**Kick-off: hand-operated butterfly valve, DN150 PN10**

Water companies and plant-room contractors want a valve to shut off or throttle water and oil-free air, 0 to 80 °C, indoors or out in the rain. We plan 6,000 a year at a factory cost of 85 euros.

**Pipework.** The gap between pipe flanges is 56 mm (EN 558 series 20). Flanges are EN 1092 PN10: 285 mm across, eight M20 bolts on a 240 mm circle. Older sites have BS 10 table F: twelve 3/4 inch bolts on 260 mm. Pipe bores are 150 mm or more. Fitters want no loose gaskets.

**Pressure.** 10 bar working, 15 bar shell test, 11 bar against the shut valve. A tripped pump can draw the line to half a bar below atmosphere. Nothing may blow out of the valve when its handle is off.

**Operation.**
- One gloved hand, at most 360 N, whether the seat is wet or dry.
- A quarter turn, with stops within 1 degree of shut and open.
- Settings no more than 15 degrees apart, each holding against the flow. Releasing one takes at most 40 N.
- Settings and stops survive a full 360 N pull.
- Open or shut must be plain from across the room.

**Room and mass.** At most 240 mm above the pipe's axis, 340 mm sideways from the valve's centre, and no lower than the pipe flanges. One fitter lifts it: 12 kg at most.

**Later automation.** Some customers will replace the handle with an actuator to ISO 5211 F05: four M6 bolts on a 50 mm circle, a 35 mm spigot and a 14 mm square.

**Means.** We have general machining, grinding, gear cutting, welding, presswork, rubber moulding and a paint line. Foundries for iron, steel, bronze and aluminium, forges, plastics moulders, heat treaters and the usual stockists are within reach.

**Design reasoning**

**1. What the pressure and the hand do**

The shut disc is about 146 mm across. At 10 bar it carries 1.0 × π/4 × 146.5² = 16.9 kN, and 18.5 kN in the 11 bar test. Each end of its axis takes half.

I take 70 N m to seat the disc wet, and estimate 97 N m dry. A grip 250 mm out would need about 390 N for the dry seat, so it sits at 280 mm: 97 / 0.28 = 346 N. A full pull of 360 N there puts 101 N m on the latch and stops.

**2. A ring between the flanges, not a flanged body**

Two 20 mm flanges of the pipe's size weigh about 12 kg in iron, which is the whole allowance. They would also leave 16 mm between them, less than an M20 nut's height.

So the body is a 56 mm wide ring that the through bolts clamp. At 214 mm outside it clears the M20 bolts by 3 mm. Two lobed holes in the webs hang it on the upper bolts of either flange pattern: 24 mm holes on the 240 mm circle, merged with 22 mm holes on 260 mm.

Grey iron serves the cost. At 15 bar the ring's average hoop stress is under 12 MPa, even through the shaft bore.

**3. One piece of rubber for seat and gaskets**

A loose liner could be replaced, but suction can pull it inwards. I bond EPDM into the body; it suits hot water and weather. It wraps into a 201 mm recess in each face and stands 1 mm proud, so the pipe flanges squeeze it until they meet iron.

The cold liner's bore is 145.3 mm against a 146.5 mm disc: 0.6 mm of squeeze a side, plus the disc's coat. Two flats press 0.9 mm on the disc's hubs, sealing round the shafts at every angle. The mould is drawn for a 144.6 mm bore, because bonded rubber shrinks in its thickness.

**4. Two short shafts and a thin disc**

A through shaft of 18 mm with 5 mm of iron round it would make the disc at least 28 mm thick right across the flow. Two stub shafts leave the middle as a 15 mm lens. Its bending stress at 11 bar is about 273 N m / 3,380 mm³ = 81 MPa.

Cost rules out a stainless disc, so it is epoxy-coated ductile iron. Fully open, it needs a pipe bore of about 136 mm.

The upper shaft drives through a 14 mm square. At 11 bar its bending stress at the inner bush is 9.3 kN × 29 mm / 568 mm³ = 475 MPa, or about 500 with 101 N m of twist. The O-ring groove just above, 16 mm across, sees 3.6 kN × 50 mm / 402 mm³ = 448 MPa, also about 500 with the twist, before local peaks. Its corners are drawn sharp: they need a radius, and the peaks and fatigue must be worked out before release. These stresses call for 420 stainless, tempered to 600 MPa yield. The inner bushes sit close to the liner to keep that lever short. The neck's bush carries more than half the disc's load, because the disc overhangs it. At 10 bar, levers from the top bush give 8.4 kN × 103 / 74 = 11.7 kN, or about 33 MPa on 18 × 20 mm, an easy load for metal-backed PTFE.

Pressure behind the upper shaft pushes it out with about 320 N at 10 bar. A dog-point screw in a groove holds it. A cross pin holds the lower shaft. Neither depends on the handle.

**5. A lever that locks in steps**

A worm gear would ease the pull but adds a housing and gears to an 85 euro valve. A friction clamp at 25 mm radius would need 101 N m / 0.025 m / 0.15 = 27 kN of clamping, which no gloved hand releases.

I use a notched plate and a spring-loaded trigger under the lever. Eight notches stand 12.9 degrees apart, with teeth 4.8 mm wide. Ten notches would leave 3.8 mm teeth, where I estimate local peaks of 1,350 MPa against a yield of about 1,300. The trigger's nose rises into a notch from below, and squeezing drops it 1.5 mm clear of the plate. Notch flanks taper 6.4 degrees a side, below the friction angle, so torque cannot work the nose out.

A full pull puts 101 N m / 44.7 mm = 2.3 kN on the nose. Its root sees 2.3 kN × 2.75 mm / 12.4 mm³, about 510 MPa before local peaks, so plate and trigger are C45 hardened to 48 HRC.

A lug under the lever runs in a slot in the plate and stops 0.2 degrees beyond each end notch. The lever lies parallel to the disc, so it shows the setting. A mark across the shaft does so with the lever off.

Two 4 mm dowels, pressed into the plate behind the slot's ends, locate it on the body. Screw friction alone would hold an estimated 80 to 107 N m at a stop against 101, and a slip of 0.3 mm would shift the stops 0.7 degrees. A full pull puts 101 N m / 28 mm = 3.6 kN on a stop. The nearer dowel takes about 3.0 kN of it, or 240 MPa in shear, with no help from friction.

The dowels' play of 0.05 mm a side at 27 mm lets the stops shift 0.1 degrees. Each drive square has 0.025 mm a side over 5.6 mm of half flat, which adds 0.25 degrees.

**6. The neck, the rain and the actuator**

The top face stands 177 mm above the pipe's axis, so lever and trigger pass over the pipe flanges. It carries the F05 pattern, and the plate uses two of its four holes. All four have a milled nut seat underneath, for a drive's bolts. The milled rim could cut a fitter's hand, so it is chamfered 1 mm all round.

The shaft's square stands 24 mm above the face, too tall for a shallow socket. For those drives we plan a 10 mm steel spacer, which would leave 14 mm of square but isn't in the model yet. It needs the F05 holes, a 35 mm spigot below and a recess for the drive's own above, and bolts 10 mm longer.

An O-ring low on the upper shaft backs the liner's seal. Another runs in the top bush and keeps rain out of the neck.

**7. Making 6,000 a year**

- **Body, disc, lever:** sand castings from match plates, with 1.5 degrees of draft and machining stock. Body ring faces and disc rim are turned; both square sockets are broached into undercuts that take the chips. The nut seats' edges are deburred.
- **Liner:** transfer moulded in the primed body. The mould shuts on turned faces, and two side pins form the shaft holes.
- **Shafts:** turned from tempered bar, then milled or cross-drilled.
- **Notch plate, trigger:** progressive dies, then hardened. Teeth are wider than the sheet is thick; the trigger's bends have an inside radius of 1.5 thicknesses. The plate's dowel holes are reamed after hardening.
- **Bought:** bushes, O-rings, spring pin, dowels, screws, nuts and rivet to standard sizes. The latch spring is coiled from 1.4 mm stainless wire.

**8. Order of assembly**

1. Press the inner bush into the machined body from the waterway, mould the liner, paint, and press in the top bush.
2. Press the other inner bush into the disc. Put the disc into the liner edge first, as it stands when open.
3. Push in the lower shaft with its O-ring, line up the cross holes and drive the pin.
4. Push in the upper shaft with its O-rings, mark in line with the disc. Fit the retaining screw and locknut.
5. Press the dowels into the notch plate, set it on the body and screw it down, to 17 N m.
6. Put spring and trigger into the lever and set the rivet.
7. Fit the lever and tighten its set screw into the shaft's groove.

**9. Check against the brief**

| Target | Verdict |
|---|---|
| 56 mm gap, both bolt patterns, 150 mm pipe | Met; the iron is 56 mm, but the rubber's extra 1 mm a side means easing the flanges apart to slip it in |
| No loose gaskets | Met |
| 10 bar; 15 bar shell; 11 bar shut | Before local peaks, stresses are below yield; the peaks in the upper shaft's groove are still to be worked out, and tightness to be tested |
| Half a bar of suction | To be tested |
| 0 to 80 °C, rain | Materials and seals chosen for it; to be tested |
| Nothing blows out | Met by screw and pin: even 15 bar pushes a shaft with only 480 N, or 38 MPa across the screw's 4 mm dog |
| 360 N at the hand | Wet: 70 / 0.28 = 250 N. Dry: 97 / 0.28 = 346 N. Both to be tested |
| Stops within 1 degree | 0.2 by the slot + 2 × 0.25 by the squares + 0.1 by the dowels = 0.8 degrees; with the errors of cutting, to be tested. Not met on a dry seat: the upper shaft twists about 0.7 degrees at 97 N m, so the disc can stop 0.5 + 0.7 + 0.1 − 0.2 = 1.1 degrees short of shut. The shut stop must move out by 0.3 degrees, which leaves 0.8 |
| Settings 15 degrees apart at most | Met, 12.9 degrees; for holding against the flow, its torque has yet to be worked out and set against the latch's 101 N m |
| Release 40 N | Met against the spring, 7 to 16 N at the trigger's tail; with the flow's torque left on the latch, to be tested |
| Full pull on settings and stops | To be tested |
| Position plain to see | Met, the lever reaches 337 mm out from the shaft, along the pipe when open and across it when shut |
| 240 mm above, 340 mm sideways | Met, 208 and 337 mm |
| No lower than pipe flanges | Met, 130 mm against 142.5 mm |
| 12 kg | Met, 9.9 kg |
| F05 actuator | Met: bolts, spigot and square fit. The square stands 24 mm above the face, so a drive with a shallower socket must wait for the spacer to be drawn |
| 85 euros | Not costed; served by iron castings, the coated disc, stampings and standard bought parts |

The weak spots are my own trade-offs:

- **Dry seat.** The grip at 280 mm leaves 4% in hand on an estimated 97 N m, so the dry torque must still be measured. Above 101 N m, the liner's squeeze must come down.
- **Latch.** I estimate local peaks of 1,350 × (3.8 / 4.8)² = 850 MPa against a yield of about 1,300.
- **Liner.** A worn one means a new body.
- **Lever casting.** The spring's seat is a heavy spot behind a 5 mm roof. It gets its own riser, and the first casting is sawn through there.

design.py (build123d, millimetres) builds the pieces and their assembly, and ends with product, the parts list, where each made piece names the folder of its shop programs. Its other words: bodies: what moves as one, the first standing still; joins: how the copies of a body hold; joints: a tree, each at 0 in the pose drawn; after: joints that move first; holds_by: the pair that keeps a setting, or hand, or load; stops: copies that meet at the end of a range; springs: their two ends; order: each copy with the way it comes from, and how far; show: about six seconds of the product at work; stands: false if it is held, hung or bolted down; mounted: what a wall, door or bench holds; in_place: wound, tied or threaded where it sits; yearly: how many are made in a year; spec: the ratings, loads, sizes and flows of such a product; turn: leaves its place by turning.

FILE: design.py
"""Wafer butterfly valve DN150 PN10 with a bonded rubber liner and a latching lever."""
from math import cos, pi, radians, sin, sqrt, tan

from build123d import *


TRAVEL, OPENED = 90, 270 / 7  # drawn in the fourth notch
DRAFT, STOCK = 1.5, 2.5  # of the castings
ROOT_R, COVE_R, EDGE_R = 3, 2, 1.5

# Body; heights are from the middle of the bore
RING_D, FACE_TO_FACE = 214, 56  # EN 558 series 20
RECESS_D, RING_CHAMFER = 201, 0.5
RECESS_DEPTH, IRON_BORE, IRON_BAND = 3, 158, 29
NECK_D, NECK_FLATS, NECK_BLEND = 37, 34, 4
BOSS_D, BOSS_FLATS, BOSS_Z, BOSS_R = 42, 39, -130, 8
PIN_D, PIN_Z, PIN_SINK = 6, -120, 7.5
FLANGE_D, FLANGE_Z, FLANGE_TOP, INDEX_W, FLANGE_CHAMFER = 66, 170, 177, 2.5, 1
FLANGE_PCD, FLANGE_HOLES, FLANGE_HOLE, HOLE_ANGLE = 50, 4, 6.4, 45  # ISO 5211 F05, holes to ISO 273 fine
REGISTER_D, REGISTER_DEPTH = 35, 3  # takes an F05 drive's spigot
WEB_T, WEB_W, WEB_TOP_W, WEB_KNEE_Z, WEB_KNEE_R = 10, 141, 62, 120, 25
LOBE_BLEND, LOBES = 4, [(240, 8, 24), (260, 12, 22)]  # bolt circle, bolts and hole: EN 1092 PN10, BS 10 table F
NUT_SEAT_Z, NUT_SEAT_D, NUT_SEAT_W, NUT_PLAY = 171, 40, 6, 0.2  # a flat seat for each nut, with a low ledge beside it
KEEPER_Z, PAD_D, PAD_Y = 147, 13, 20  # pad for the retaining screw
SEAL_BORE, SEAL_Z = 20.2, 104  # clear of the shaft
LAND_D, SEAT_SINK = 18.5, 2  # the inner bush's shoulder, and its lead-in from the waterway
RELIEF_D, RELIEF_L, FUNNEL = 22, 6, 60  # the O-rings pass clear of the cross holes into a cone of this angle

# Liner and disc
BAND, MOUTH_D = 33, 168
PROUD = 1  # of the rubber, for the pipe flanges to squeeze
SPIGOT_Z, LINER_HOLE = 80, 17.4  # the holes grip the shafts
RIM_SQUEEZE, HUB_SQUEEZE = 0.6, 0.9  # of the cold liner; the disc's coat adds to both
BAND_SHRINK, FLAT_SHRINK = 0.35, 0.4  # the mould's allowance: bonded rubber shrinks in its thickness
DISC_D, RIM_T, CROWN = 146.5, 7, 1.5
RUN_OUT_R, RUN_OUT_Y = 72.5, 11  # where the turned rim runs out on the hubs
HUB_D, HUB_Z, HUB_SHOULDER_Z, HUB_POINT_Z, HUB_R, HUB_BLEND = 39, 70.5, 42, 28, 8, 6
DISC_T = 15

# Shafts, bushes and seals
SHAFT_D, JOURNAL_D, PLAY, CORE_D = 20, 18, 0.05, 19.5
UPPER_Z, TOP_Z, LOWER_L = 50, 201, 80
SQUARE, SQUARE_R, SQUARE_L = 14, 1, 21  # ISO 5211 drive square
SOCKET_L, PILOT_D, PILOT_L, UNDERCUT_D, UNDERCUT_W = 19.5, 15, 24, 20, 4
LEAD_L, LEAD = 2, 0.8  # lead-in for the seals
MARK_W, CATCH_W, CATCH_DEPTH = 1.5, 7, 2  # the mark that lies as the disc does, and the set screw's groove
BUTT_D, PULLER_L = 21.7, 10.5  # the lower shaft's head stops in the boss's cone, and is tapped M6 for a puller
TOP_SEAT_D, BUSH_L, BUSH_CHAMFER, SUNK = 23, 20, 0.5, 0.5  # ISO 3547 and ISO 4379 bushes, which end under flush
REAMED_L = 22  # the seat in the disc, with room for the reamer's lead
TIGHT = 0.05  # of the bushes in their H7 seats
GROOVE_D, GROOVE_W, CORD = 16, 3.3, 2.5  # metric O-rings
UPPER_RINGS_Z, LOWER_RING_Z, KEEPER_W = (114, 170), -98, 4.3  # the top ring is the weather seal

# Notch plate
PLATE_T, PLATE_D, SECTOR_EDGE, SCREWS = 3, 65, 8.5, 2
DOWEL_D, DOWEL_L, DOWEL_PLAY, DOWEL_R, DOWEL_ANGLE = 4, 10, 0.1, 27, 20  # pressed into the plate behind the slot's ends
SECTOR_R = 47
NOTCHES, TOOTH_W, NOTCH_DEPTH = 8, 4.8, 5.5  # parallel teeth
TOOTH_TIP_R, TOOTH_ROOT_R = 0.6, 1.5  # of the plate's teeth and the trigger's nose
PLATE_HOLE, SCREW_HOLE, SLOT_R = 19, 6.2, (22, 34.5)  # the stop slot drains over the flange's rim
OVERRUN = 0.2  # degrees from each end notch to its stop

# Lever; along x from the shaft, and up from the plate that its collar stands on
LEVER_L, LEVER_H, TIP_W, TIP_Z, TIP_R = 337, 28, 19.3, 17.5, 7
TIP_X = LEVER_L - 0.5  # where the gate is milled off
HEAD_W, HEAD_POINT, COLLAR_D = 39, 26, 22
HEAD_Z = 7.5
GAP_X, GAP_Z, CHEEK_Z = (12, 41), 12, 6
BELLY_X, BELLY_Z, BELLY_R, CORNER_R, TOP_R = 75, 4, 150, 5, 3
PIVOT_X, PIVOT_Z, SET_SCREW_Z = 76, 16, 15
ROOF_Z, CHANNEL = 23, [(39, 9), (106, 9), (114, 10.5), (130, 10.5), (331, 5.2)]  # x and half width
POCKET_X, POCKET_L, POCKET_W, POCKET_R, STOP_Z = 82, 82, 20.8, 8, 24.5  # guides and stops the trigger
LUG_X, LUG_L, LUG_W, LUG_Z, LUG_ROOT_Z = 28, 9, 6, -2.5, 1  # runs in the plate's slot

# Trigger; along its floor from under the rivet
SHEET, BEND_R, TRIGGER_W = 2.5, 3.75, 20
SLOPE, FLOOR_DROP, TAIL, TAIL_R = 9, 23, 228, 4
FRONT, FRONT_R = -16, 3
GRIP_EDGE = [(46, 15.5), (211, 8.5), (213, 7.5), (TAIL, 7)]  # x and height of the walls, down to a plain round tip
SQUEEZE, HEEL, TOE = 9, (-27, -20), (18, 24)  # degrees, and the lands that meet the pocket's roof
NOSE_X, NOSE_L, NOSE_TIP_W, NOSE_W, FLARE_L, PIVOT_HOLE = -30.5, 5, 4.35, 5.45, 1.7, 5.3  # the nose tapers as the notches do
SPRING_X, SPRING_D, WIRE = 56, 11, 1.4
SPRING_L, SPRING_FREE, COILS = 30, 38, 10
POST_D, POST_TIP_D, POST_L, POST_TILT, SEAT_H = 7, 4.5, 16, 6, 8  # keeps the spring captive

# Bought fasteners
M6, M6_HEAD, SCREW_L, NUT_H = 6, 10, 20, 5.2  # ISO 4762, ISO 4032
SET_SCREW_L, LOCKNUT_H = 12, 3  # ISO 4026, ISO 4035
KEEPER_L, DOG_D, DOG_L, DOG_GAP = 16, 4, 3, 0.4  # ISO 4028
PIN_BORE, PIN_L = 3.6, 35  # ISO 8752, closed up as fitted and without its slit
RIVET_D, RIVET_L, RIVET_HOLE, RIVET_GRIP, RIVET_HEAD_D, RIVET_HEAD_H = 5, 40, 5.2, 34, 8.8, 3  # DIN 660

UP, DOWN = (Align.CENTER, Align.CENTER, Align.MIN), (Align.CENTER, Align.CENTER, Align.MAX)
OUTWARD = (Align.MIN, Align.CENTER)
FACE = FACE_TO_FACE / 2
LEAN, RAMP = tan(radians(DRAFT)), tan(radians(FUNNEL / 2))
BORE, FLAT_Z = DISC_D - 2 * (RIM_SQUEEZE + BAND_SHRINK), HUB_Z - HUB_SQUEEZE - FLAT_SHRINK  # in the mould
BEVEL = (MOUTH_D - BORE) / (FACE_TO_FACE + 2 * PROUD - BAND)
SHOULDER_Z, PLATE_TOP = FLANGE_TOP - REGISTER_DEPTH, FLANGE_TOP + PLATE_T
SEAT_L, BUTT_L = BUSH_L + SUNK, PIN_Z - BOSS_Z + RELIEF_L
NUT_SEAT_R = (FLANGE_PCD - M6_HEAD + NUT_SEAT_D) / 2 - NUT_PLAY
SCREW_SPOTS = PolarLocations(FLANGE_PCD / 2, SCREWS, -HOLE_ANGLE).locations
DOWEL_SPOTS = PolarLocations(DOWEL_R, 2, -DOWEL_ANGLE, TRAVEL + 2 * DOWEL_ANGLE, endpoint=True).locations

# Each shaft from its lower end: (diameter, z) points and (z, width) grooves
STEP, SHOULDER, LOWER_STEP = SEAL_Z - UPPER_Z, SHOULDER_Z - UPPER_Z, -SPIGOT_Z - BOSS_Z
UPPER_L, CATCH = TOP_Z - UPPER_Z, PLATE_TOP + SET_SCREW_Z - UPPER_Z
UPPER_OUTLINE = [(JOURNAL_D - 2 * LEAD, 0), (JOURNAL_D, LEAD_L), (JOURNAL_D, STEP), (SHAFT_D, STEP + LEAD_L),
                 (SHAFT_D, SHOULDER - LEAD), (SHAFT_D - LEAD, SHOULDER), (JOURNAL_D, SHOULDER),
                 (JOURNAL_D, UPPER_L - LEAD), (JOURNAL_D - 2 * LEAD, UPPER_L)]
LOWER_OUTLINE = [(BUTT_D - 2 * LEAD, 0), (BUTT_D, LEAD), (BUTT_D, BUTT_L), (SHAFT_D, BUTT_L + (BUTT_D - SHAFT_D) / 2 / RAMP),
                 (SHAFT_D, LOWER_STEP - LEAD_L), (JOURNAL_D, LOWER_STEP), (JOURNAL_D, LOWER_L - LEAD_L), (JOURNAL_D - 2 * LEAD, LOWER_L)]
UPPER_GROOVES = [*[(z - UPPER_Z, GROOVE_W) for z in UPPER_RINGS_Z], (KEEPER_Z - UPPER_Z, KEEPER_W)]
LOWER_GROOVES = [(LOWER_RING_Z - BOSS_Z, GROOVE_W)]

OUTER_R = BEND_R + SHEET
FLOOR_W = TRIGGER_W - 2 * OUTER_R
FLARE_X = NOSE_X + NOSE_L + FLARE_L
NOSE = [(NOSE_X, NOSE_TIP_W / 2), (NOSE_X + NOSE_L, NOSE_W / 2)]
LANDS = [(x, FLOOR_DROP + (STOP_Z - PIVOT_Z + x * sin(radians(tilt))) / cos(radians(tilt)))
         for land, tilt in ((HEEL, SLOPE), (TOE, SLOPE - SQUEEZE)) for x in land]
WALL_EDGE = [(FRONT, OUTER_R), *LANDS, *GRIP_EDGE]
TRIGGER_PLACE = Pos(PIVOT_X, 0, PIVOT_Z) * Rot(Y=SLOPE) * Pos(Z=-FLOOR_DROP)
SPRING_Z = OUTER_R - sqrt(BEND_R**2 - ((SPRING_D - FLOOR_W) / 2)**2)  # cradled by the two bends
SPRING_PLACE = TRIGGER_PLACE * Pos(SPRING_X, 0, SPRING_Z)


def both_sides(half):
    return [(x, -y) for x, y in half] + half[::-1]


def about_bore(half):
    """A solid of revolution about the pipe's axis, alike on both sides, from (radius, y) points."""
    with BuildPart() as solid:
        with BuildSketch():
            Polygon((0, 0), *half, (0, half[-1][1]), align=None)
            mirror(about=Plane.XZ)
        revolve(axis=Axis.Y)
    return solid.part


def drafted_round(d, flats, z0, z1):
    """An upright round with two flats, whose ends lean away from the parting plane."""
    with BuildPart() as solid:
        with BuildSketch(Plane.XZ), Locations((0, (z0 + z1) / 2)):
            Rectangle(2 * d, z1 - z0 + flats * LEAN)
        extrude(amount=flats / 2, both=True, taper=DRAFT)
        Cylinder(d / 2, 2 * RING_D, rotation=(0, 0, 90), mode=Mode.INTERSECT)
    return solid.part


def drilled(d, depth, angle=118):
    """A hole down from the origin that ends in a cone."""
    with BuildPart() as hole:
        with BuildSketch(Plane.XZ):
            Polygon((0, 0), (0, -depth - d / 2 / tan(radians(angle / 2))), (d / 2, -depth), (d / 2, 0), align=None)
        revolve(axis=Axis.Z)
    return hole.part


def square_socket():
    """Broached from a pilot hole into an undercut, where the chips break off and fall free."""
    with BuildPart() as socket:
        Cylinder(PILOT_D / 2, PILOT_L, align=DOWN)
        with BuildSketch():
            RectangleRounded(SQUARE, SQUARE, SQUARE_R)
        extrude(amount=-SOCKET_L)
        with Locations((0, 0, -SOCKET_L)):
            Cylinder(UNDERCUT_D / 2, UNDERCUT_W, align=DOWN)
    return socket.part


def seat_mouth():
    """The inner bush's lead-in, which the rubber then fills."""
    with BuildPart() as mouth, Locations((0, 0, SPIGOT_Z)):
        Cone(SHAFT_D / 2 + SEAT_SINK, SHAFT_D / 2, SEAT_SINK, align=DOWN)
    return mouth.part


def cast_bore():
    """The wall under the liner stays as cast: a drafted band between two bevels."""
    band_r, end = (IRON_BORE + IRON_BAND * LEAN) / 2, FACE + STOCK
    return about_bore([(IRON_BORE / 2, 0), (band_r, IRON_BAND / 2), (band_r + (end - IRON_BAND / 2) * BEVEL, end)])


def body_casting():
    with BuildPart() as boss:
        with BuildSketch(Plane.XY.offset(BOSS_Z - STOCK - 1)):
            Circle(BOSS_D / 2)
            Rectangle(RING_D, BOSS_FLATS, mode=Mode.INTERSECT)
        extrude(amount=RING_D)
        fillet(boss.edges().group_by(Axis.Z)[0], BOSS_R)
        add(drafted_round(RING_D, BOSS_D, BOSS_Z - STOCK, 1), mode=Mode.INTERSECT)
    with BuildPart() as casting:
        # Webs, neck, bottom boss and ring
        with BuildSketch(Plane.XZ) as web:
            Polygon((0, 0), (WEB_W / 2, 0), (WEB_W / 2, WEB_KNEE_Z), (WEB_TOP_W / 2, FLANGE_Z), (0, FLANGE_Z), align=None)
            fillet(web.vertices().group_by(Axis.Y)[1], WEB_KNEE_R)
            mirror(about=Plane.YZ)
        extrude(amount=WEB_T / 2, both=True, taper=DRAFT)
        fillet(casting.faces().filter_by(Plane.XZ).edges().filter_by_position(Axis.Z, 1, FLANGE_Z - 1), EDGE_R)
        add(drafted_round(NECK_D, NECK_FLATS, BORE / 2, NUT_SEAT_Z))
        fillet(casting.edges(Select.NEW).filter_by(Axis.Z), NECK_BLEND)
        add(boss.part)
        edge_r = RING_D / 2 - FACE * LEAN
        add(about_bore([(RING_D / 2, 0), (edge_r, FACE - RING_CHAMFER), (edge_r - RING_CHAMFER - STOCK, FACE + STOCK)]))
        fillet(casting.edges(Select.NEW), ROOT_R)
        # The top flange is blended in, trimmed to its rim and given an index groove
        spare = 20
        add(drafted_round(FLANGE_D + spare, FLANGE_D + spare + 4, FLANGE_Z, FLANGE_TOP + STOCK))
        fillet(casting.edges(Select.NEW), COVE_R)
        with BuildSketch(Plane.YZ), Locations((FLANGE_D / 2, FLANGE_Z - COVE_R)):
            Polygon((0, 0), (spare, -0.75 * spare), (spare, spare), (0, spare), align=None)
        revolve(axis=Axis.Z, mode=Mode.SUBTRACT)
        with Locations((0, -FLANGE_D / 2, FLANGE_TOP)):
            Cylinder(INDEX_W / 2, FLANGE_D, mode=Mode.SUBTRACT)
        # Pad for the retaining screw
        with BuildSketch(Plane.XZ.offset(-PAD_Y)), Locations((0, KEEPER_Z)):
            Circle(PAD_D / 2)
        extrude(amount=PAD_Y / 2, taper=-DRAFT)
        # Lobed holes for the pipe flanges' upper bolts
        with BuildSketch(Plane.XZ):
            for circle, bolts, hole in LOBES:
                with PolarLocations(circle / 2, 2, 90 - 180 / bolts, 720 / bolts):
                    Circle(hole / 2)
            offset(amount=LOBE_BLEND)
            offset(amount=-LOBE_BLEND)
        extrude(amount=WEB_T, both=True, taper=-DRAFT, mode=Mode.SUBTRACT)
        fillet(casting.edges(Select.NEW).filter_by(lambda e: abs(e.center().Y) > WEB_T / 2 - 0.1), EDGE_R)
        add(cast_bore(), mode=Mode.SUBTRACT)
    return casting.part


def make_body():
    with BuildPart() as body:
        add(body_casting())
        # Turned faces, each with a recess for the liner
        with Locations(Plane.XZ.offset(FACE), Plane.ZX.offset(FACE)):
            Cylinder(RING_D / 2, 2 * STOCK, align=UP, mode=Mode.SUBTRACT)
            Hole(RECESS_D / 2, RECESS_DEPTH)
        # Milled ends; the boss and the inner bush's seat are reamed in one pass
        split(bisect_by=Plane.XY.offset(FLANGE_TOP), keep=Keep.BOTTOM)
        split(bisect_by=Plane.XY.offset(BOSS_Z), keep=Keep.TOP)
        # The top flange's rim is chamfered for the hand
        with BuildSketch(Plane.XZ), Locations((FLANGE_D / 2, FLANGE_TOP)):
            Polygon((-FLANGE_CHAMFER - 1, 1), (1, -FLANGE_CHAMFER - 1), (1, 1), align=None)
        revolve(axis=Axis.Z, mode=Mode.SUBTRACT)
        Hole(LAND_D / 2)
        with Locations(Pos(Z=BOSS_Z) * Rot(X=180)):
            Hole(SHAFT_D / 2, SPIGOT_Z + BUSH_L - BOSS_Z)
            add(drilled(RELIEF_D, BUTT_L, FUNNEL), mode=Mode.SUBTRACT)
        add(seat_mouth(), mode=Mode.SUBTRACT)
        with Locations((0, 0, FLANGE_TOP)):
            add(drilled(CORE_D, FLANGE_TOP - SEAL_Z + 0.5), mode=Mode.SUBTRACT)
            Hole(SEAL_BORE / 2, FLANGE_TOP - SEAL_Z)
            add(drilled(RELIEF_D, FLANGE_TOP - KEEPER_Z + RELIEF_L, FUNNEL), mode=Mode.SUBTRACT)
            CounterBoreHole(TOP_SEAT_D / 2, REGISTER_D / 2, REGISTER_DEPTH, REGISTER_DEPTH + SEAT_L)
        # The flange's holes, those for the plate's dowels, and a nut seat under each of the four
        with Locations((0, 0, FLANGE_TOP)), PolarLocations(FLANGE_PCD / 2, FLANGE_HOLES, HOLE_ANGLE):
            Hole(FLANGE_HOLE / 2, FLANGE_TOP - FLANGE_Z + COVE_R)
        with Locations([Pos(Z=FLANGE_TOP) * spot for spot in DOWEL_SPOTS]):
            Hole((DOWEL_D + DOWEL_PLAY) / 2, FLANGE_TOP - FLANGE_Z + COVE_R)
        with BuildSketch(Plane.XY.offset(NUT_SEAT_Z)), PolarLocations(NUT_SEAT_R, FLANGE_HOLES, HOLE_ANGLE):
            SlotCenterToCenter(M6, NUT_SEAT_D, rotation=90)
        extrude(amount=-NUT_SEAT_W, mode=Mode.SUBTRACT)
        # Cross holes for the spring pin and, at the back, the retaining screw
        with Locations(Pos(0, -BOSS_FLATS / 2, PIN_Z) * Rot(X=90)):
            CounterSinkHole(PIN_D / 2, PIN_SINK / 2, counter_sink_angle=90)
        with BuildSketch(Plane.XZ.offset(-PAD_Y)), Locations((0, KEEPER_Z)):
            Circle(M6 / 2)
        extrude(amount=PAD_Y, mode=Mode.SUBTRACT)
    return body.part


def waterway():
    """The room inside the liner: two bevels, and a band with two flats for the disc's hubs."""
    with BuildPart() as room:
        add(about_bore([(MOUTH_D / 2 - (FACE + PROUD) * BEVEL, 0), (MOUTH_D / 2, FACE + PROUD)]))
        with BuildSketch(Plane.XZ):
            Circle(BORE / 2)
            Rectangle(RING_D, 2 * FLAT_Z, mode=Mode.INTERSECT)
        extrude(amount=FACE, both=True)
    return room.part


def make_liner():
    # Drawn as it lies in the hot mould: the disc overlaps it by squeeze and shrinkage together
    with BuildPart() as liner:
        add(cast_bore())
        Box(RING_D, FACE_TO_FACE, RING_D, mode=Mode.INTERSECT)
        with Locations(Plane.XZ.offset(FACE + PROUD), Plane.ZX.offset(FACE + PROUD)):
            Cylinder(RECESS_D / 2, RECESS_DEPTH + PROUD, align=DOWN)
        Cylinder(SHAFT_D / 2, 2 * SPIGOT_Z)
        add(seat_mouth())
        add(waterway(), mode=Mode.SUBTRACT)
        Hole(LINER_HOLE / 2)
    return liner.part


def disc_casting():
    rim, end, rise = DISC_D / 2 + STOCK, HUB_Z + STOCK, (DISC_T - RIM_T) / 2
    lens_r = DISC_D**2 / (8 * rise) + rise / 2
    with BuildPart() as casting:
        # A lens with spherical faces, and two hubs blended into it
        with BuildSketch():
            Rectangle(rim + 2 * HUB_BLEND, 2 * DISC_T, align=OUTWARD)
            for side in (1, -1):
                with Locations((0, side * (lens_r - DISC_T / 2))):
                    Circle(lens_r, mode=Mode.INTERSECT)
        revolve(axis=Axis.Y)
        with BuildSketch(Plane.XZ) as hub:
            Polygon((0, HUB_POINT_Z), (HUB_D / 2, HUB_SHOULDER_Z), (HUB_D / 2, DISC_D), (0, DISC_D), align=None)
            fillet(hub.vertices().sort_by(Axis.Y)[1], HUB_R)
            mirror(about=Plane.XZ)
        revolve(axis=Axis.Z)
        fillet(casting.edges(Select.NEW).filter_by_position(Axis.Z, -end, end), HUB_BLEND)
        add(about_bore([(rim, 0), (rim - HUB_D * LEAN, HUB_D)]), mode=Mode.INTERSECT)
        add(drafted_round(RING_D, 2 * HUB_D, -end, end), mode=Mode.INTERSECT)
    return casting.part


def make_disc():
    edge = DISC_D / 2 - CROWN
    with BuildPart() as disc:
        add(disc_casting())
        # The crowned rim wipes into the rubber
        with BuildSketch():
            with BuildLine():
                ThreePointArc((edge, -RIM_T / 2), (DISC_D / 2, 0), (edge, RIM_T / 2))
                Polyline(both_sides([(edge, RIM_T / 2), (RUN_OUT_R, RUN_OUT_Y), (RUN_OUT_R, HUB_D), (0, HUB_D)]))
            make_face()
        revolve(axis=Axis.Y, mode=Mode.INTERSECT)
        # Faced hubs: the drive square above, the bush's seat below
        Box(RING_D, RING_D, 2 * HUB_Z, mode=Mode.INTERSECT)
        with Locations(Pos(Z=HUB_Z)):
            add(square_socket(), mode=Mode.SUBTRACT)
        with Locations(Pos(Z=-HUB_Z) * Rot(X=180)):
            add(drilled(CORE_D, PILOT_L), mode=Mode.SUBTRACT)
            Hole(SHAFT_D / 2, REAMED_L)
    return disc.part

def turned_shaft(outline, grooves):
    """The running play comes off each diameter."""
    with BuildPart() as shaft:
        with BuildSketch(Plane.XZ):
            Polygon((0, 0), *[((d - PLAY) / 2, z) for d, z in outline], (0, outline[-1][1]), align=None)
            for z, width in grooves:
                with Locations((GROOVE_D / 2, z)):
                    Rectangle(SHAFT_D, width, align=OUTWARD, mode=Mode.SUBTRACT)
        revolve(axis=Axis.Z)
    return shaft.part


def flats(length, ramp):
    """What is milled off round a square: four flats that start with a chamfer and end in a ramp or a shoulder."""
    flat, depth = (SQUARE - PLAY) / 2, JOURNAL_D - SQUARE
    with BuildPart() as waste:
        with BuildSketch(Plane.XZ, Plane.YZ):
            Polygon((flat - LEAD, 0), (flat + depth, 0), (flat + depth, length + (depth / RAMP if ramp else 0)),
                    (flat, length), (flat, LEAD / RAMP), align=None)
            mirror(about=Plane.YZ)
        extrude(amount=SQUARE, both=True)
    return waste.part


def make_upper_shaft():
    with BuildPart() as shaft:
        add(turned_shaft(UPPER_OUTLINE, UPPER_GROOVES))
        # The lower square's ramps lead the journal through bush and liner
        add(flats(SQUARE_L, ramp=True), mode=Mode.SUBTRACT)
        with Locations(Pos(Z=UPPER_L) * Rot(X=180)):
            add(flats(UPPER_L - SHOULDER, ramp=False), mode=Mode.SUBTRACT)
        # The mark across its top, and the set screw's groove in one flat
        with BuildSketch(Plane.YZ):
            Polygon((0, UPPER_L - MARK_W / 2 / RAMP), (MARK_W / 2, UPPER_L), (-MARK_W / 2, UPPER_L), align=None)
            with Locations((-(SQUARE - PLAY) / 2, CATCH)):
                Rectangle(2 * CATCH_DEPTH, CATCH_W)
        extrude(amount=SQUARE, both=True, mode=Mode.SUBTRACT)
    return shaft.part


def make_lower_shaft():
    with BuildPart() as shaft:
        add(turned_shaft(LOWER_OUTLINE, LOWER_GROOVES))
        with Locations(Pos(Z=PIN_Z - BOSS_Z) * Rot(X=90)):
            Hole(PIN_D / 2)
        Hole(M6 / 2, PULLER_L)
    return shaft.part

def quadrant(radius, edge):
    """The lever's quarter turn, and edge beyond each end of it."""
    with BuildSketch() as sector:
        with Locations((-edge, -edge)):
            Rectangle(PLATE_D, PLATE_D, align=Align.MIN)
        Circle(radius, mode=Mode.INTERSECT)
    return sector.sketch


def plate_outline():
    half_pitch = radians(TRAVEL / (NOTCHES - 1) / 2)
    with BuildSketch() as notch:
        flank = [(x, x * tan(half_pitch) - TOOTH_W / 2 / cos(half_pitch)) for x in (SECTOR_R - NOTCH_DEPTH, SECTOR_R + 1)]
        Polygon(*both_sides(flank), align=None)
        fillet(notch.vertices().group_by(Axis.X)[0], TOOTH_ROOT_R)
    # The slot's ends stop the lever's lug at shut and at open
    with BuildSketch() as slot:
        add(quadrant(SLOT_R[1], LUG_W / 2 + (LUG_X + LUG_L / 2) * sin(radians(OVERRUN))))
        Circle(SLOT_R[0], mode=Mode.SUBTRACT)
        fillet(slot.edges().filter_by(GeomType.LINE).vertices(), EDGE_R)
    with BuildSketch() as outline:
        add(quadrant(SECTOR_R, SECTOR_EDGE))
        Circle(PLATE_D / 2)
        fillet(outline.edges().filter_by(GeomType.LINE).vertices(), ROOT_R)
        with PolarLocations(0, NOTCHES, 0, TRAVEL, endpoint=True):
            add(notch.sketch, mode=Mode.SUBTRACT)
        fillet(outline.vertices(Select.LAST).sort_by_distance((0, 0))[-2 * NOTCHES:], TOOTH_TIP_R)
        add(slot.sketch, mode=Mode.SUBTRACT)
    return outline.sketch


def make_notch_plate():
    with BuildPart() as plate:
        extrude(plate_outline(), PLATE_T)
        Hole(PLATE_HOLE / 2)
        with Locations(SCREW_SPOTS):
            Hole(SCREW_HOLE / 2)
        with Locations(DOWEL_SPOTS):
            Hole((DOWEL_D - TIGHT) / 2)
    return plate.part


def lever_casting():
    with BuildPart() as casting:
        # A tapering bar with a pointed head, cut away from below
        with BuildSketch(Plane.XY.offset(LEVER_H)) as plan:
            Polygon((-HEAD_POINT, 0), *both_sides([(HEAD_W / 2 - HEAD_POINT, HEAD_W / 2), (LEVER_L, TIP_W / 2)]), align=None)
            fillet(plan.vertices().filter_by(lambda v: v.X < 0), CORNER_R)
            fillet(plan.vertices().group_by(Axis.X)[-1], TIP_R)
        extrude(amount=-LEVER_H, taper=DRAFT)
        fillet(casting.edges().group_by(Axis.Z)[-1], TOP_R)
        with BuildSketch(Plane.XZ) as below:
            Polygon((-HEAD_POINT, HEAD_Z), (-HEAD_POINT, LUG_Z), (LEVER_L, LUG_Z), (LEVER_L, TIP_Z), (BELLY_X, BELLY_Z),
                    (GAP_X[1], CHEEK_Z), (GAP_X[1] - 1, GAP_Z), (GAP_X[0] + 1, GAP_Z), (GAP_X[0], HEAD_Z), align=None)
            fillet(below.vertices().sort_by_distance((BELLY_X, BELLY_Z))[0], BELLY_R)
            fillet(below.vertices().sort_by_distance((GAP_X[0], GAP_Z))[0], COVE_R)
        extrude(amount=HEAD_W, both=True, mode=Mode.SUBTRACT)
        fillet([e for e in casting.edges(Select.NEW) if not GAP_X[0] - 1 < e.center().X < GAP_X[1] + 1], EDGE_R)
        # The channel that takes the trigger, narrower where it is milled
        with BuildSketch(Plane.XY.offset(ROOF_Z)) as channel:
            Polygon(*both_sides(CHANNEL), align=None)
            fillet(channel.vertices(), ROOT_R)
        extrude(amount=-ROOF_Z, taper=-DRAFT, mode=Mode.SUBTRACT)
        fillet(casting.edges(Select.LAST).group_by(Axis.Z)[-1], COVE_R)
        # Collar and stop lug
        with BuildSketch(Plane.XY.offset(GAP_Z + 1)):
            Circle(COLLAR_D / 2)
            with Locations((LUG_X, 0)):
                RectangleRounded(LUG_L + 2 * STOCK, LUG_W + 2 * STOCK, ROOT_R)
        extrude(amount=LUG_Z - STOCK - GAP_Z - 1, taper=DRAFT)
        fillet(casting.edges(Select.NEW), COVE_R)
        # Seat and post for the spring
        with Locations(SPRING_PLACE * Pos(Z=SPRING_L)):
            Cone(SPRING_D / 2 + 1, SPRING_D / 2 + 3, SEAT_H, align=UP)
            with Locations(Rot(Y=-POST_TILT) * Pos(Z=-POST_L)):
                Cone(POST_TIP_D / 2, POST_D / 2, POST_L + 1, align=UP)
    return casting.part


def make_lever():
    with BuildPart() as lever:
        add(lever_casting())
        # Tip, lug and collar are faced, and the lug is milled all round
        split(bisect_by=Plane.YZ.offset(TIP_X), keep=Keep.BOTTOM)
        split(bisect_by=Plane.XY.offset(LUG_Z), keep=Keep.TOP)
        Cylinder(COLLAR_D / 2, -LUG_Z, align=DOWN, mode=Mode.SUBTRACT)
        with BuildSketch(Plane.XY.offset(LUG_ROOT_Z)), Locations((LUG_X, 0)):
            Circle(LUG_L + STOCK)
            Rectangle(LUG_L, LUG_W, mode=Mode.SUBTRACT)
        extrude(amount=LUG_Z - LUG_ROOT_Z, mode=Mode.SUBTRACT)
        add(square_socket(), rotation=(180, 0, 0), mode=Mode.SUBTRACT)
        # The trigger's pocket
        with BuildSketch(), Locations((POCKET_X, 0)):
            RectangleRounded(POCKET_L, POCKET_W, POCKET_R)
        extrude(amount=STOP_Z, mode=Mode.SUBTRACT)
        # Holes for the rivet and the set screw
        with Locations(Pos(PIVOT_X, 0, PIVOT_Z) * Rot(X=90)):
            Hole(RIVET_HOLE / 2)
        with Locations(Pos(Z=SET_SCREW_Z) * Rot(X=90)):
            Cylinder(M6 / 2, HEAD_W, align=UP, mode=Mode.SUBTRACT)
    return lever.part


def make_trigger():
    with BuildPart() as channel:
        with BuildSketch(Plane.YZ), Locations((0, 2 * TRIGGER_W)):
            RectangleRounded(TRIGGER_W, 4 * TRIGGER_W, OUTER_R)
            offset(amount=-SHEET, mode=Mode.SUBTRACT)
        extrude(amount=LEVER_L, both=True)
    with BuildSketch(Plane.YZ.offset(FRONT)) as bend, Locations((FLOOR_W / 2, OUTER_R)):
        Rectangle(TRIGGER_W, TRIGGER_W, align=(Align.MIN, Align.MAX))
    with BuildPart() as flare:  # the blank's slanted edges wind round the bends, from the walls to the nose
        extrude(bend.sketch, FLARE_X - FRONT)
        add(channel.part, mode=Mode.INTERSECT)
        add(Solid.extrude_linear_with_rotation(bend.sketch.face(), (FRONT, FLOOR_W / 2, OUTER_R), (FLARE_X - FRONT, 0, 0), 90), mode=Mode.INTERSECT)
        mirror(about=Plane.XZ)
    with BuildPart() as trigger:
        add(channel.part)
        with BuildSketch(Plane.XZ) as side:
            Polygon((FRONT, 0), (TAIL, 0), *WALL_EDGE[::-1], align=None)
            fillet(side.vertices().filter_by(lambda v: v.Y > OUTER_R and v.X < TAIL), EDGE_R)
            fillet(side.vertices().sort_by_distance(WALL_EDGE[-1])[0], TAIL_R)
        extrude(amount=TRIGGER_W, both=True, mode=Mode.INTERSECT)
        with Locations(Pos(Z=FLOOR_DROP) * Rot(X=90)):
            Hole(PIVOT_HOLE / 2)
        # The floor runs on as the nose
        with BuildSketch() as nose:
            Polygon(*both_sides([*NOSE, (FLARE_X, FLOOR_W / 2), (FRONT, FLOOR_W / 2)]), align=None)
            fillet(nose.vertices().group_by(Axis.X)[1], TOOTH_ROOT_R)
            fillet(nose.vertices().group_by(Axis.X)[0], TOOTH_TIP_R)
        extrude(amount=SHEET)
        add(flare.part)
        fillet(trigger.edges().filter_by(Axis.Y).sort_by_distance((FRONT, 0, OUTER_R))[:2], FRONT_R)
    return trigger.part


def sleeve(outer, inner, length):
    with BuildPart() as tube:
        Cylinder(outer / 2, length, align=UP)
        Hole(inner / 2)
    return tube.part


def make_spring():
    return sleeve(SPRING_D, SPRING_D - 2 * WIRE, SPRING_L)  # the coil's envelope


def make_bush():
    return sleeve(SHAFT_D + TIGHT, JOURNAL_D, BUSH_L)


def make_top_bush():
    with BuildPart() as bush:  # seamless, for the weather seal to run in
        add(sleeve(TOP_SEAT_D + TIGHT, SHAFT_D, BUSH_L))
        chamfer(bush.edges().filter_by(GeomType.CIRCLE).group_by(SortBy.RADIUS)[0], BUSH_CHAMFER)
    return bush.part


def make_spring_pin():
    return sleeve(PIN_D + TIGHT, PIN_BORE, PIN_L)


def make_dowel():
    with BuildPart() as dowel:
        Cylinder(DOWEL_D / 2, DOWEL_L, align=DOWN)
        chamfer(dowel.edges().filter_by(GeomType.CIRCLE), 0.5)
    return dowel.part


def make_o_ring():
    with BuildPart() as ring:
        Torus((GROOVE_D + CORD) / 2, CORD / 2)  # drawn free; its bore squeezes it 16 to 20%
    return ring.part


def hexagon(flats, height):
    with BuildPart() as prism:
        with BuildSketch():
            RegularPolygon(flats / 2, 6, major_radius=False)
        extrude(amount=height)
    return prism.part


def make_screw():
    with BuildPart() as screw:
        Cylinder(M6_HEAD / 2, M6, align=UP)
        Cylinder(M6 / 2, SCREW_L, align=DOWN)
        edges = screw.edges().sort_by(Axis.Z)
        chamfer([edges[0], edges[-1]], 0.5)
        with Locations((0, 0, M6)):
            add(hexagon(flats=5, height=-3.3), mode=Mode.SUBTRACT)
    return screw.part


def make_nut(height=NUT_H):
    with BuildPart() as nut:
        Cylinder(M6_HEAD / 2 + 1, height, align=UP)
        chamfer(nut.edges().filter_by(GeomType.CIRCLE), 1.1)
        add(hexagon(M6_HEAD, height), mode=Mode.INTERSECT)
        Hole(M6 / 2)
    return nut.part


def make_locknut():
    return make_nut(LOCKNUT_H)


def make_set_screw(length=SET_SCREW_L):
    with BuildPart() as screw:
        Cylinder(M6 / 2, length, align=DOWN)
        chamfer(screw.edges().sort_by(Axis.Z)[0], 0.6)
        add(hexagon(flats=3, height=-3.5), mode=Mode.SUBTRACT)
    return screw.part


def make_retaining_screw():
    with BuildPart() as screw:
        add(make_set_screw(KEEPER_L - DOG_L))
        Cylinder(DOG_D / 2, KEEPER_L, align=DOWN)
    return screw.part


def make_rivet():
    dome = RIVET_HEAD_D**2 / (8 * RIVET_HEAD_H) + RIVET_HEAD_H / 2
    with BuildPart() as rivet:
        with Locations((0, 0, RIVET_HEAD_H - dome)):
            Sphere(dome)
        split(bisect_by=Plane.XY, keep=Keep.TOP)
        mirror(about=Plane.XY.offset(-RIVET_GRIP / 2))
        Cylinder(RIVET_D / 2, RIVET_GRIP, align=DOWN)
    return rivet.part


CENTRE = Pos(Z=-BOSS_Z)
STEM = CENTRE * Rot(Z=OPENED)
HANDLE = STEM * Pos(Z=PLATE_TOP)

if __name__ == "__main__":
    bush, o_ring, dowel, screw, nut = make_bush(), make_o_ring(), make_dowel(), make_screw(), make_nut()
    assembly = Compound(children=[
        CENTRE * make_body(),  # Body-1
        CENTRE * make_liner(),  # Liner-1
        STEM * make_disc(),  # Disc-1
        STEM * Pos(Z=UPPER_Z) * make_upper_shaft(),  # Upper shaft-1
        CENTRE * Pos(Z=BOSS_Z) * make_lower_shaft(),  # Lower shaft-1
        CENTRE * Pos(Z=SPIGOT_Z) * bush,  # Bush-1
        STEM * Pos(Z=SUNK - HUB_Z) * bush,  # Bush-2
        CENTRE * Pos(Z=SHOULDER_Z - SEAT_L) * make_top_bush(),  # Top bush-1
        *[CENTRE * Pos(Z=z) * o_ring for z in (*UPPER_RINGS_Z, LOWER_RING_Z)],  # O-ring
        CENTRE * Pos(0, PIN_L / 2, PIN_Z) * Rot(X=90) * make_spring_pin(),  # Spring pin-1
        CENTRE * Pos(0, GROOVE_D / 2 + DOG_GAP + KEEPER_L, KEEPER_Z) * Rot(X=-90) * make_retaining_screw(),  # Retaining screw-1
        CENTRE * Pos(0, PAD_Y, KEEPER_Z) * Rot(X=-90) * make_locknut(),  # Locknut-1
        CENTRE * Pos(Z=FLANGE_TOP) * make_notch_plate(),  # Notch plate-1
        *[CENTRE * spot * Pos(Z=PLATE_TOP) * dowel for spot in DOWEL_SPOTS],  # Dowel
        *[CENTRE * spot * Pos(Z=PLATE_TOP) * screw for spot in SCREW_SPOTS],  # Screw
        *[CENTRE * spot * Pos(Z=NUT_SEAT_Z - NUT_H) * Rot(Z=90) * nut for spot in SCREW_SPOTS],  # Nut
        HANDLE * make_lever(),  # Lever-1
        HANDLE * Pos(0, CATCH_DEPTH - (SQUARE - PLAY) / 2 - SET_SCREW_L, SET_SCREW_Z) * Rot(X=90) * make_set_screw(),  # Set screw-1
        HANDLE * TRIGGER_PLACE * make_trigger(),  # Trigger-1
        HANDLE * SPRING_PLACE * make_spring(),  # Spring-1
        HANDLE * Pos(PIVOT_X, -RIVET_GRIP / 2, PIVOT_Z) * Rot(X=90) * make_rivet(),  # Rivet-1
    ])

GREEN = "#1c4d35 paint"
BAR, SEATING_NM, HAND_NM = 10, 70, 101  # a hand's full 360 N at the grip bears on latch and stops
SHUT, OPEN = -OPENED, TRAVEL - OPENED
ENDS = [SHUT - OVERRUN, OPEN + OVERRUN]
ABOVE, BELOW, FORE, BACK = [0, 0, 1], [0, 0, -1], [0, -1, 0], [0, 1, 0]
ACROSS, UNDER = -Plane(HANDLE).y_dir, -Plane(HANDLE * SPRING_PLACE).z_dir

product = {
    "name": "Wafer butterfly valve DN150 PN10",
    "yearly": 6000,
    "pieces": {
        "Body": {"folder": "body", "material": "cast iron", "finish": GREEN,  # EN-GJL-250
                 "threads": [{"male": False, "d": M6, "pitch": 1, "from": [0, PAD_Y, KEEPER_Z], "to": [0, RELIEF_D / 2, KEEPER_Z]}]},
        "Liner": {"folder": "liner", "material": "rubber EPDM", "finish": "#3a3c48 rubber"},  # 70 Shore A
        "Disc": {"folder": "disc", "material": "ductile iron", "finish": "#141418 gloss paint"},  # EN-GJS-500-7 under fused epoxy
        # Both shafts are 1.4021 bar, bought quenched and tempered to 600 MPa yield
        "Upper shaft": {"folder": "upper_shaft", "material": "stainless steel 420", "finish": "stainless steel"},
        "Lower shaft": {"folder": "lower_shaft", "material": "stainless steel 420", "finish": "stainless steel"},
        "Notch plate": {"folder": "notch_plate", "material": "steel C45", "finish": GREEN},
        "Lever": {"folder": "lever", "material": "ductile iron", "finish": GREEN},  # EN-GJS-500-7
        "Trigger": {"folder": "trigger", "material": "steel C45", "finish": GREEN},
        "Spring": {"folder": "spring", "material": "stainless steel 304", "finish": "stainless steel"},
        # The wrapped bushes are drawn without their seam and PTFE lining
        "Bush": {"bought": f"ISO 3547 bronze-backed PTFE bush {JOURNAL_D}x{SHAFT_D}x{BUSH_L}", "material": "bronze", "finish": "bronze"},
        "Top bush": {"bought": f"ISO 4379 solid bronze bush {SHAFT_D}x{TOP_SEAT_D}x{BUSH_L}", "material": "bronze", "finish": "bronze"},
        "O-ring": {"bought": f"ORING {GROOVE_D}x{CORD}", "material": "rubber EPDM"},
        "Spring pin": {"bought": f"ISO 8752 spring pin {PIN_D}x{PIN_L}", "material": "spring steel", "finish": GREEN},
        "Dowel": {"bought": f"ISO 8734 dowel pin {DOWEL_D}x{DOWEL_L}", "material": "stainless steel 420", "finish": "stainless steel"},
        "Retaining screw": {"bought": f"ISO 4028 dog point set screw M6x{KEEPER_L} with sealing patch", "material": "stainless steel 304", "finish": "stainless steel",
                            "threads": [{"male": True, "d": M6, "pitch": 1, "from": [0, 0, 0], "to": [0, 0, DOG_L - KEEPER_L]}]},
        "Locknut": {"bought": "ISO4035 M6"},
        "Screw": {"bought": f"ISO4762 M6x{SCREW_L} class 12.9, zinc flake, with locking patch", "finish": "zinc steel"},  # tightened to 17 N m
        "Nut": {"bought": "ISO4032 M6", "ordered": "class 12, zinc flake", "finish": "zinc steel"},
        "Set screw": {"bought": f"ISO4026 M6x{SET_SCREW_L} with locking patch", "finish": "zinc steel"},
        "Rivet": {"bought": f"RIVET {RIVET_D}x{RIVET_GRIP}", "ordered": f"DIN 660 {RIVET_D}x{RIVET_L}",  # its grip as set, and its length with the closing head's metal
                  "material": "cold-heading steel C10C", "finish": GREEN},
    },
    "bodies": {
        "frame": ["Body-1"],
        "stem": ["Disc-1", "Bush-2", "Upper shaft-1", "O-ring-1", "O-ring-2", "Lever-1", "Set screw-1", "Rivet-1"],
        "trigger": ["Trigger-1", "Spring-1"],  # only the spring's foot moves with the trigger
    },
    "joins": [["Liner-1", "Body-1", "overmould"], ["Bush-1", "Body-1", "press"], ["Top bush-1", "Body-1", "press"],
              ["Bush-2", "Disc-1", "press"], ["Spring pin-1", "Body-1", "press"],
              ["Dowel-1", "Notch plate-1", "press"], ["Dowel-2", "Notch plate-1", "press"]],
    "joints": [
        {"name": "turn", "type": "hinge", "on": "frame", "moves": "stem", "at": CENTRE.position, "axis": ABOVE,
         "range": ENDS, "after": {"squeeze": SQUEEZE}, "holds_by": ["Trigger-1", "Notch plate-1"]},
        {"name": "squeeze", "type": "hinge", "on": "stem", "moves": "trigger", "at": (HANDLE * Pos(PIVOT_X, 0, PIVOT_Z)).position,
         "axis": ACROSS, "range": [0, SQUEEZE]},
    ],
    "stops": [*[{"joint": "turn", "at": end, "between": ["Lever-1", "Notch plate-1"]} for end in ENDS],
              *[{"joint": "squeeze", "at": end, "between": ["Trigger-1", "Lever-1"]} for end in (0, SQUEEZE)]],
    "springs": [{"copy": "Spring-1", "from": ["trigger", (HANDLE * SPRING_PLACE).position],
                 "to": ["stem", (HANDLE * SPRING_PLACE * Pos(Z=SPRING_L)).position]}],

    "order": [
        {"put": ["Body-1"]},
        {"put": ["Bush-1"], "path": [[0, 0, -80], [0, -50, 0]]},  # pressed to its shoulder by a drift through the boss
        {"put": ["Liner-1"], "in_place": "poured"},  # transfer moulded in the primed body, which is painted afterwards
        {"put": ["Top bush-1"], "from": ABOVE, "travel": 30},
        {"group": "disc", "steps": [{"put": ["Disc-1"]}, {"put": ["Bush-2"], "from": BELOW, "travel": 30}]},
        {"put": ["@disc"], "from": FORE, "travel": 90},  # edge first, standing fully open
        # The O-rings are stretched over the shafts
        {"group": "lower", "steps": [{"put": ["Lower shaft-1"]}, {"put": ["O-ring-3"], "from": ABOVE, "travel": 60}]},
        {"put": ["@lower"], "from": BELOW, "travel": 90},  # turned by the puller until the cross holes meet
        {"put": ["Spring pin-1"], "from": FORE, "travel": 50},
        {"group": "upper", "steps": [{"put": ["Upper shaft-1"]}, {"put": ["O-ring-1"], "from": BELOW, "travel": 75},
                                     {"put": ["O-ring-2"], "from": ABOVE, "travel": 40}]},
        {"put": ["@upper"], "from": ABOVE, "travel": 140},  # in silicone grease, its mark in line with the disc
        {"put": ["Retaining screw-1"], "from": BACK, "travel": 25},
        {"put": ["Locknut-1"], "from": BACK, "travel": 20},
        {"group": "plate", "steps": [{"put": ["Notch plate-1"]}, {"put": ["Dowel-1"], "from": BELOW, "travel": 20},
                                     {"put": ["Dowel-2"], "from": BELOW, "travel": 20}]},
        {"put": ["@plate"], "from": ABOVE, "travel": 35},
        {"put": ["Nut-1"], "path": [[0, 0, -15], [0, -30, 0]]},
        {"put": ["Screw-1"], "from": ABOVE, "travel": 30},
        {"put": ["Nut-2"], "path": [[0, 0, -15], [0, 30, 0]]},
        {"put": ["Screw-2"], "from": ABOVE, "travel": 30},
        {"group": "handle", "steps": [
            {"put": ["Lever-1"]},
            {"put": ["Spring-1"], "from": UNDER, "travel": 30},
            {"put": ["Trigger-1"], "from": UNDER, "travel": 40},
            {"put": ["Rivet-1"], "from": ACROSS, "travel": 45}]},  # its second head is then spun on, and both are painted
        {"put": ["@handle"], "from": ABOVE, "travel": 40},
        {"put": ["Set screw-1"], "from": ACROSS, "travel": 20},
    ],
    "show": [{"move": move, "seconds": seconds} for angle in (SHUT, OPEN, 0)
             for move, seconds in (({"squeeze": SQUEEZE}, 0.4), ({"turn": angle}, 1.2), ({"squeeze": 0}, 0.4))],
    "stands": False,
    "mounted": ["Body-1"],  # clamped between the pipe flanges
    "spec": {
        "grams": 9900,
        "mates": [["Body-1", f"PCD {FLANGE_PCD}"]],
        "loads": [{"in": "Body-1", "bar": BAR}, {"joint": "turn", "newton_metres": HAND_NM},
                  {"on": "Disc-1", "newtons": round(BAR / 10 * pi * DISC_D**2 / 4), "way": ACROSS,
                   "at": CENTRE.position}],  # spread over the shut disc
        "work": [{"drive": "turn", "by": "arm", "out": "turn", "travel": TRAVEL, "newtons": 1000 * SEATING_NM}],
        "flows": [{"of": "water", "bar": BAR, "in": [40, -15, -BOSS_Z], "out": [40, 15, -BOSS_Z],
                   "open": {"turn": OPEN}, "shut": {"turn": SHUT}, "bore": 60}],  # the open disc parts the waterway into two passages
    },
}
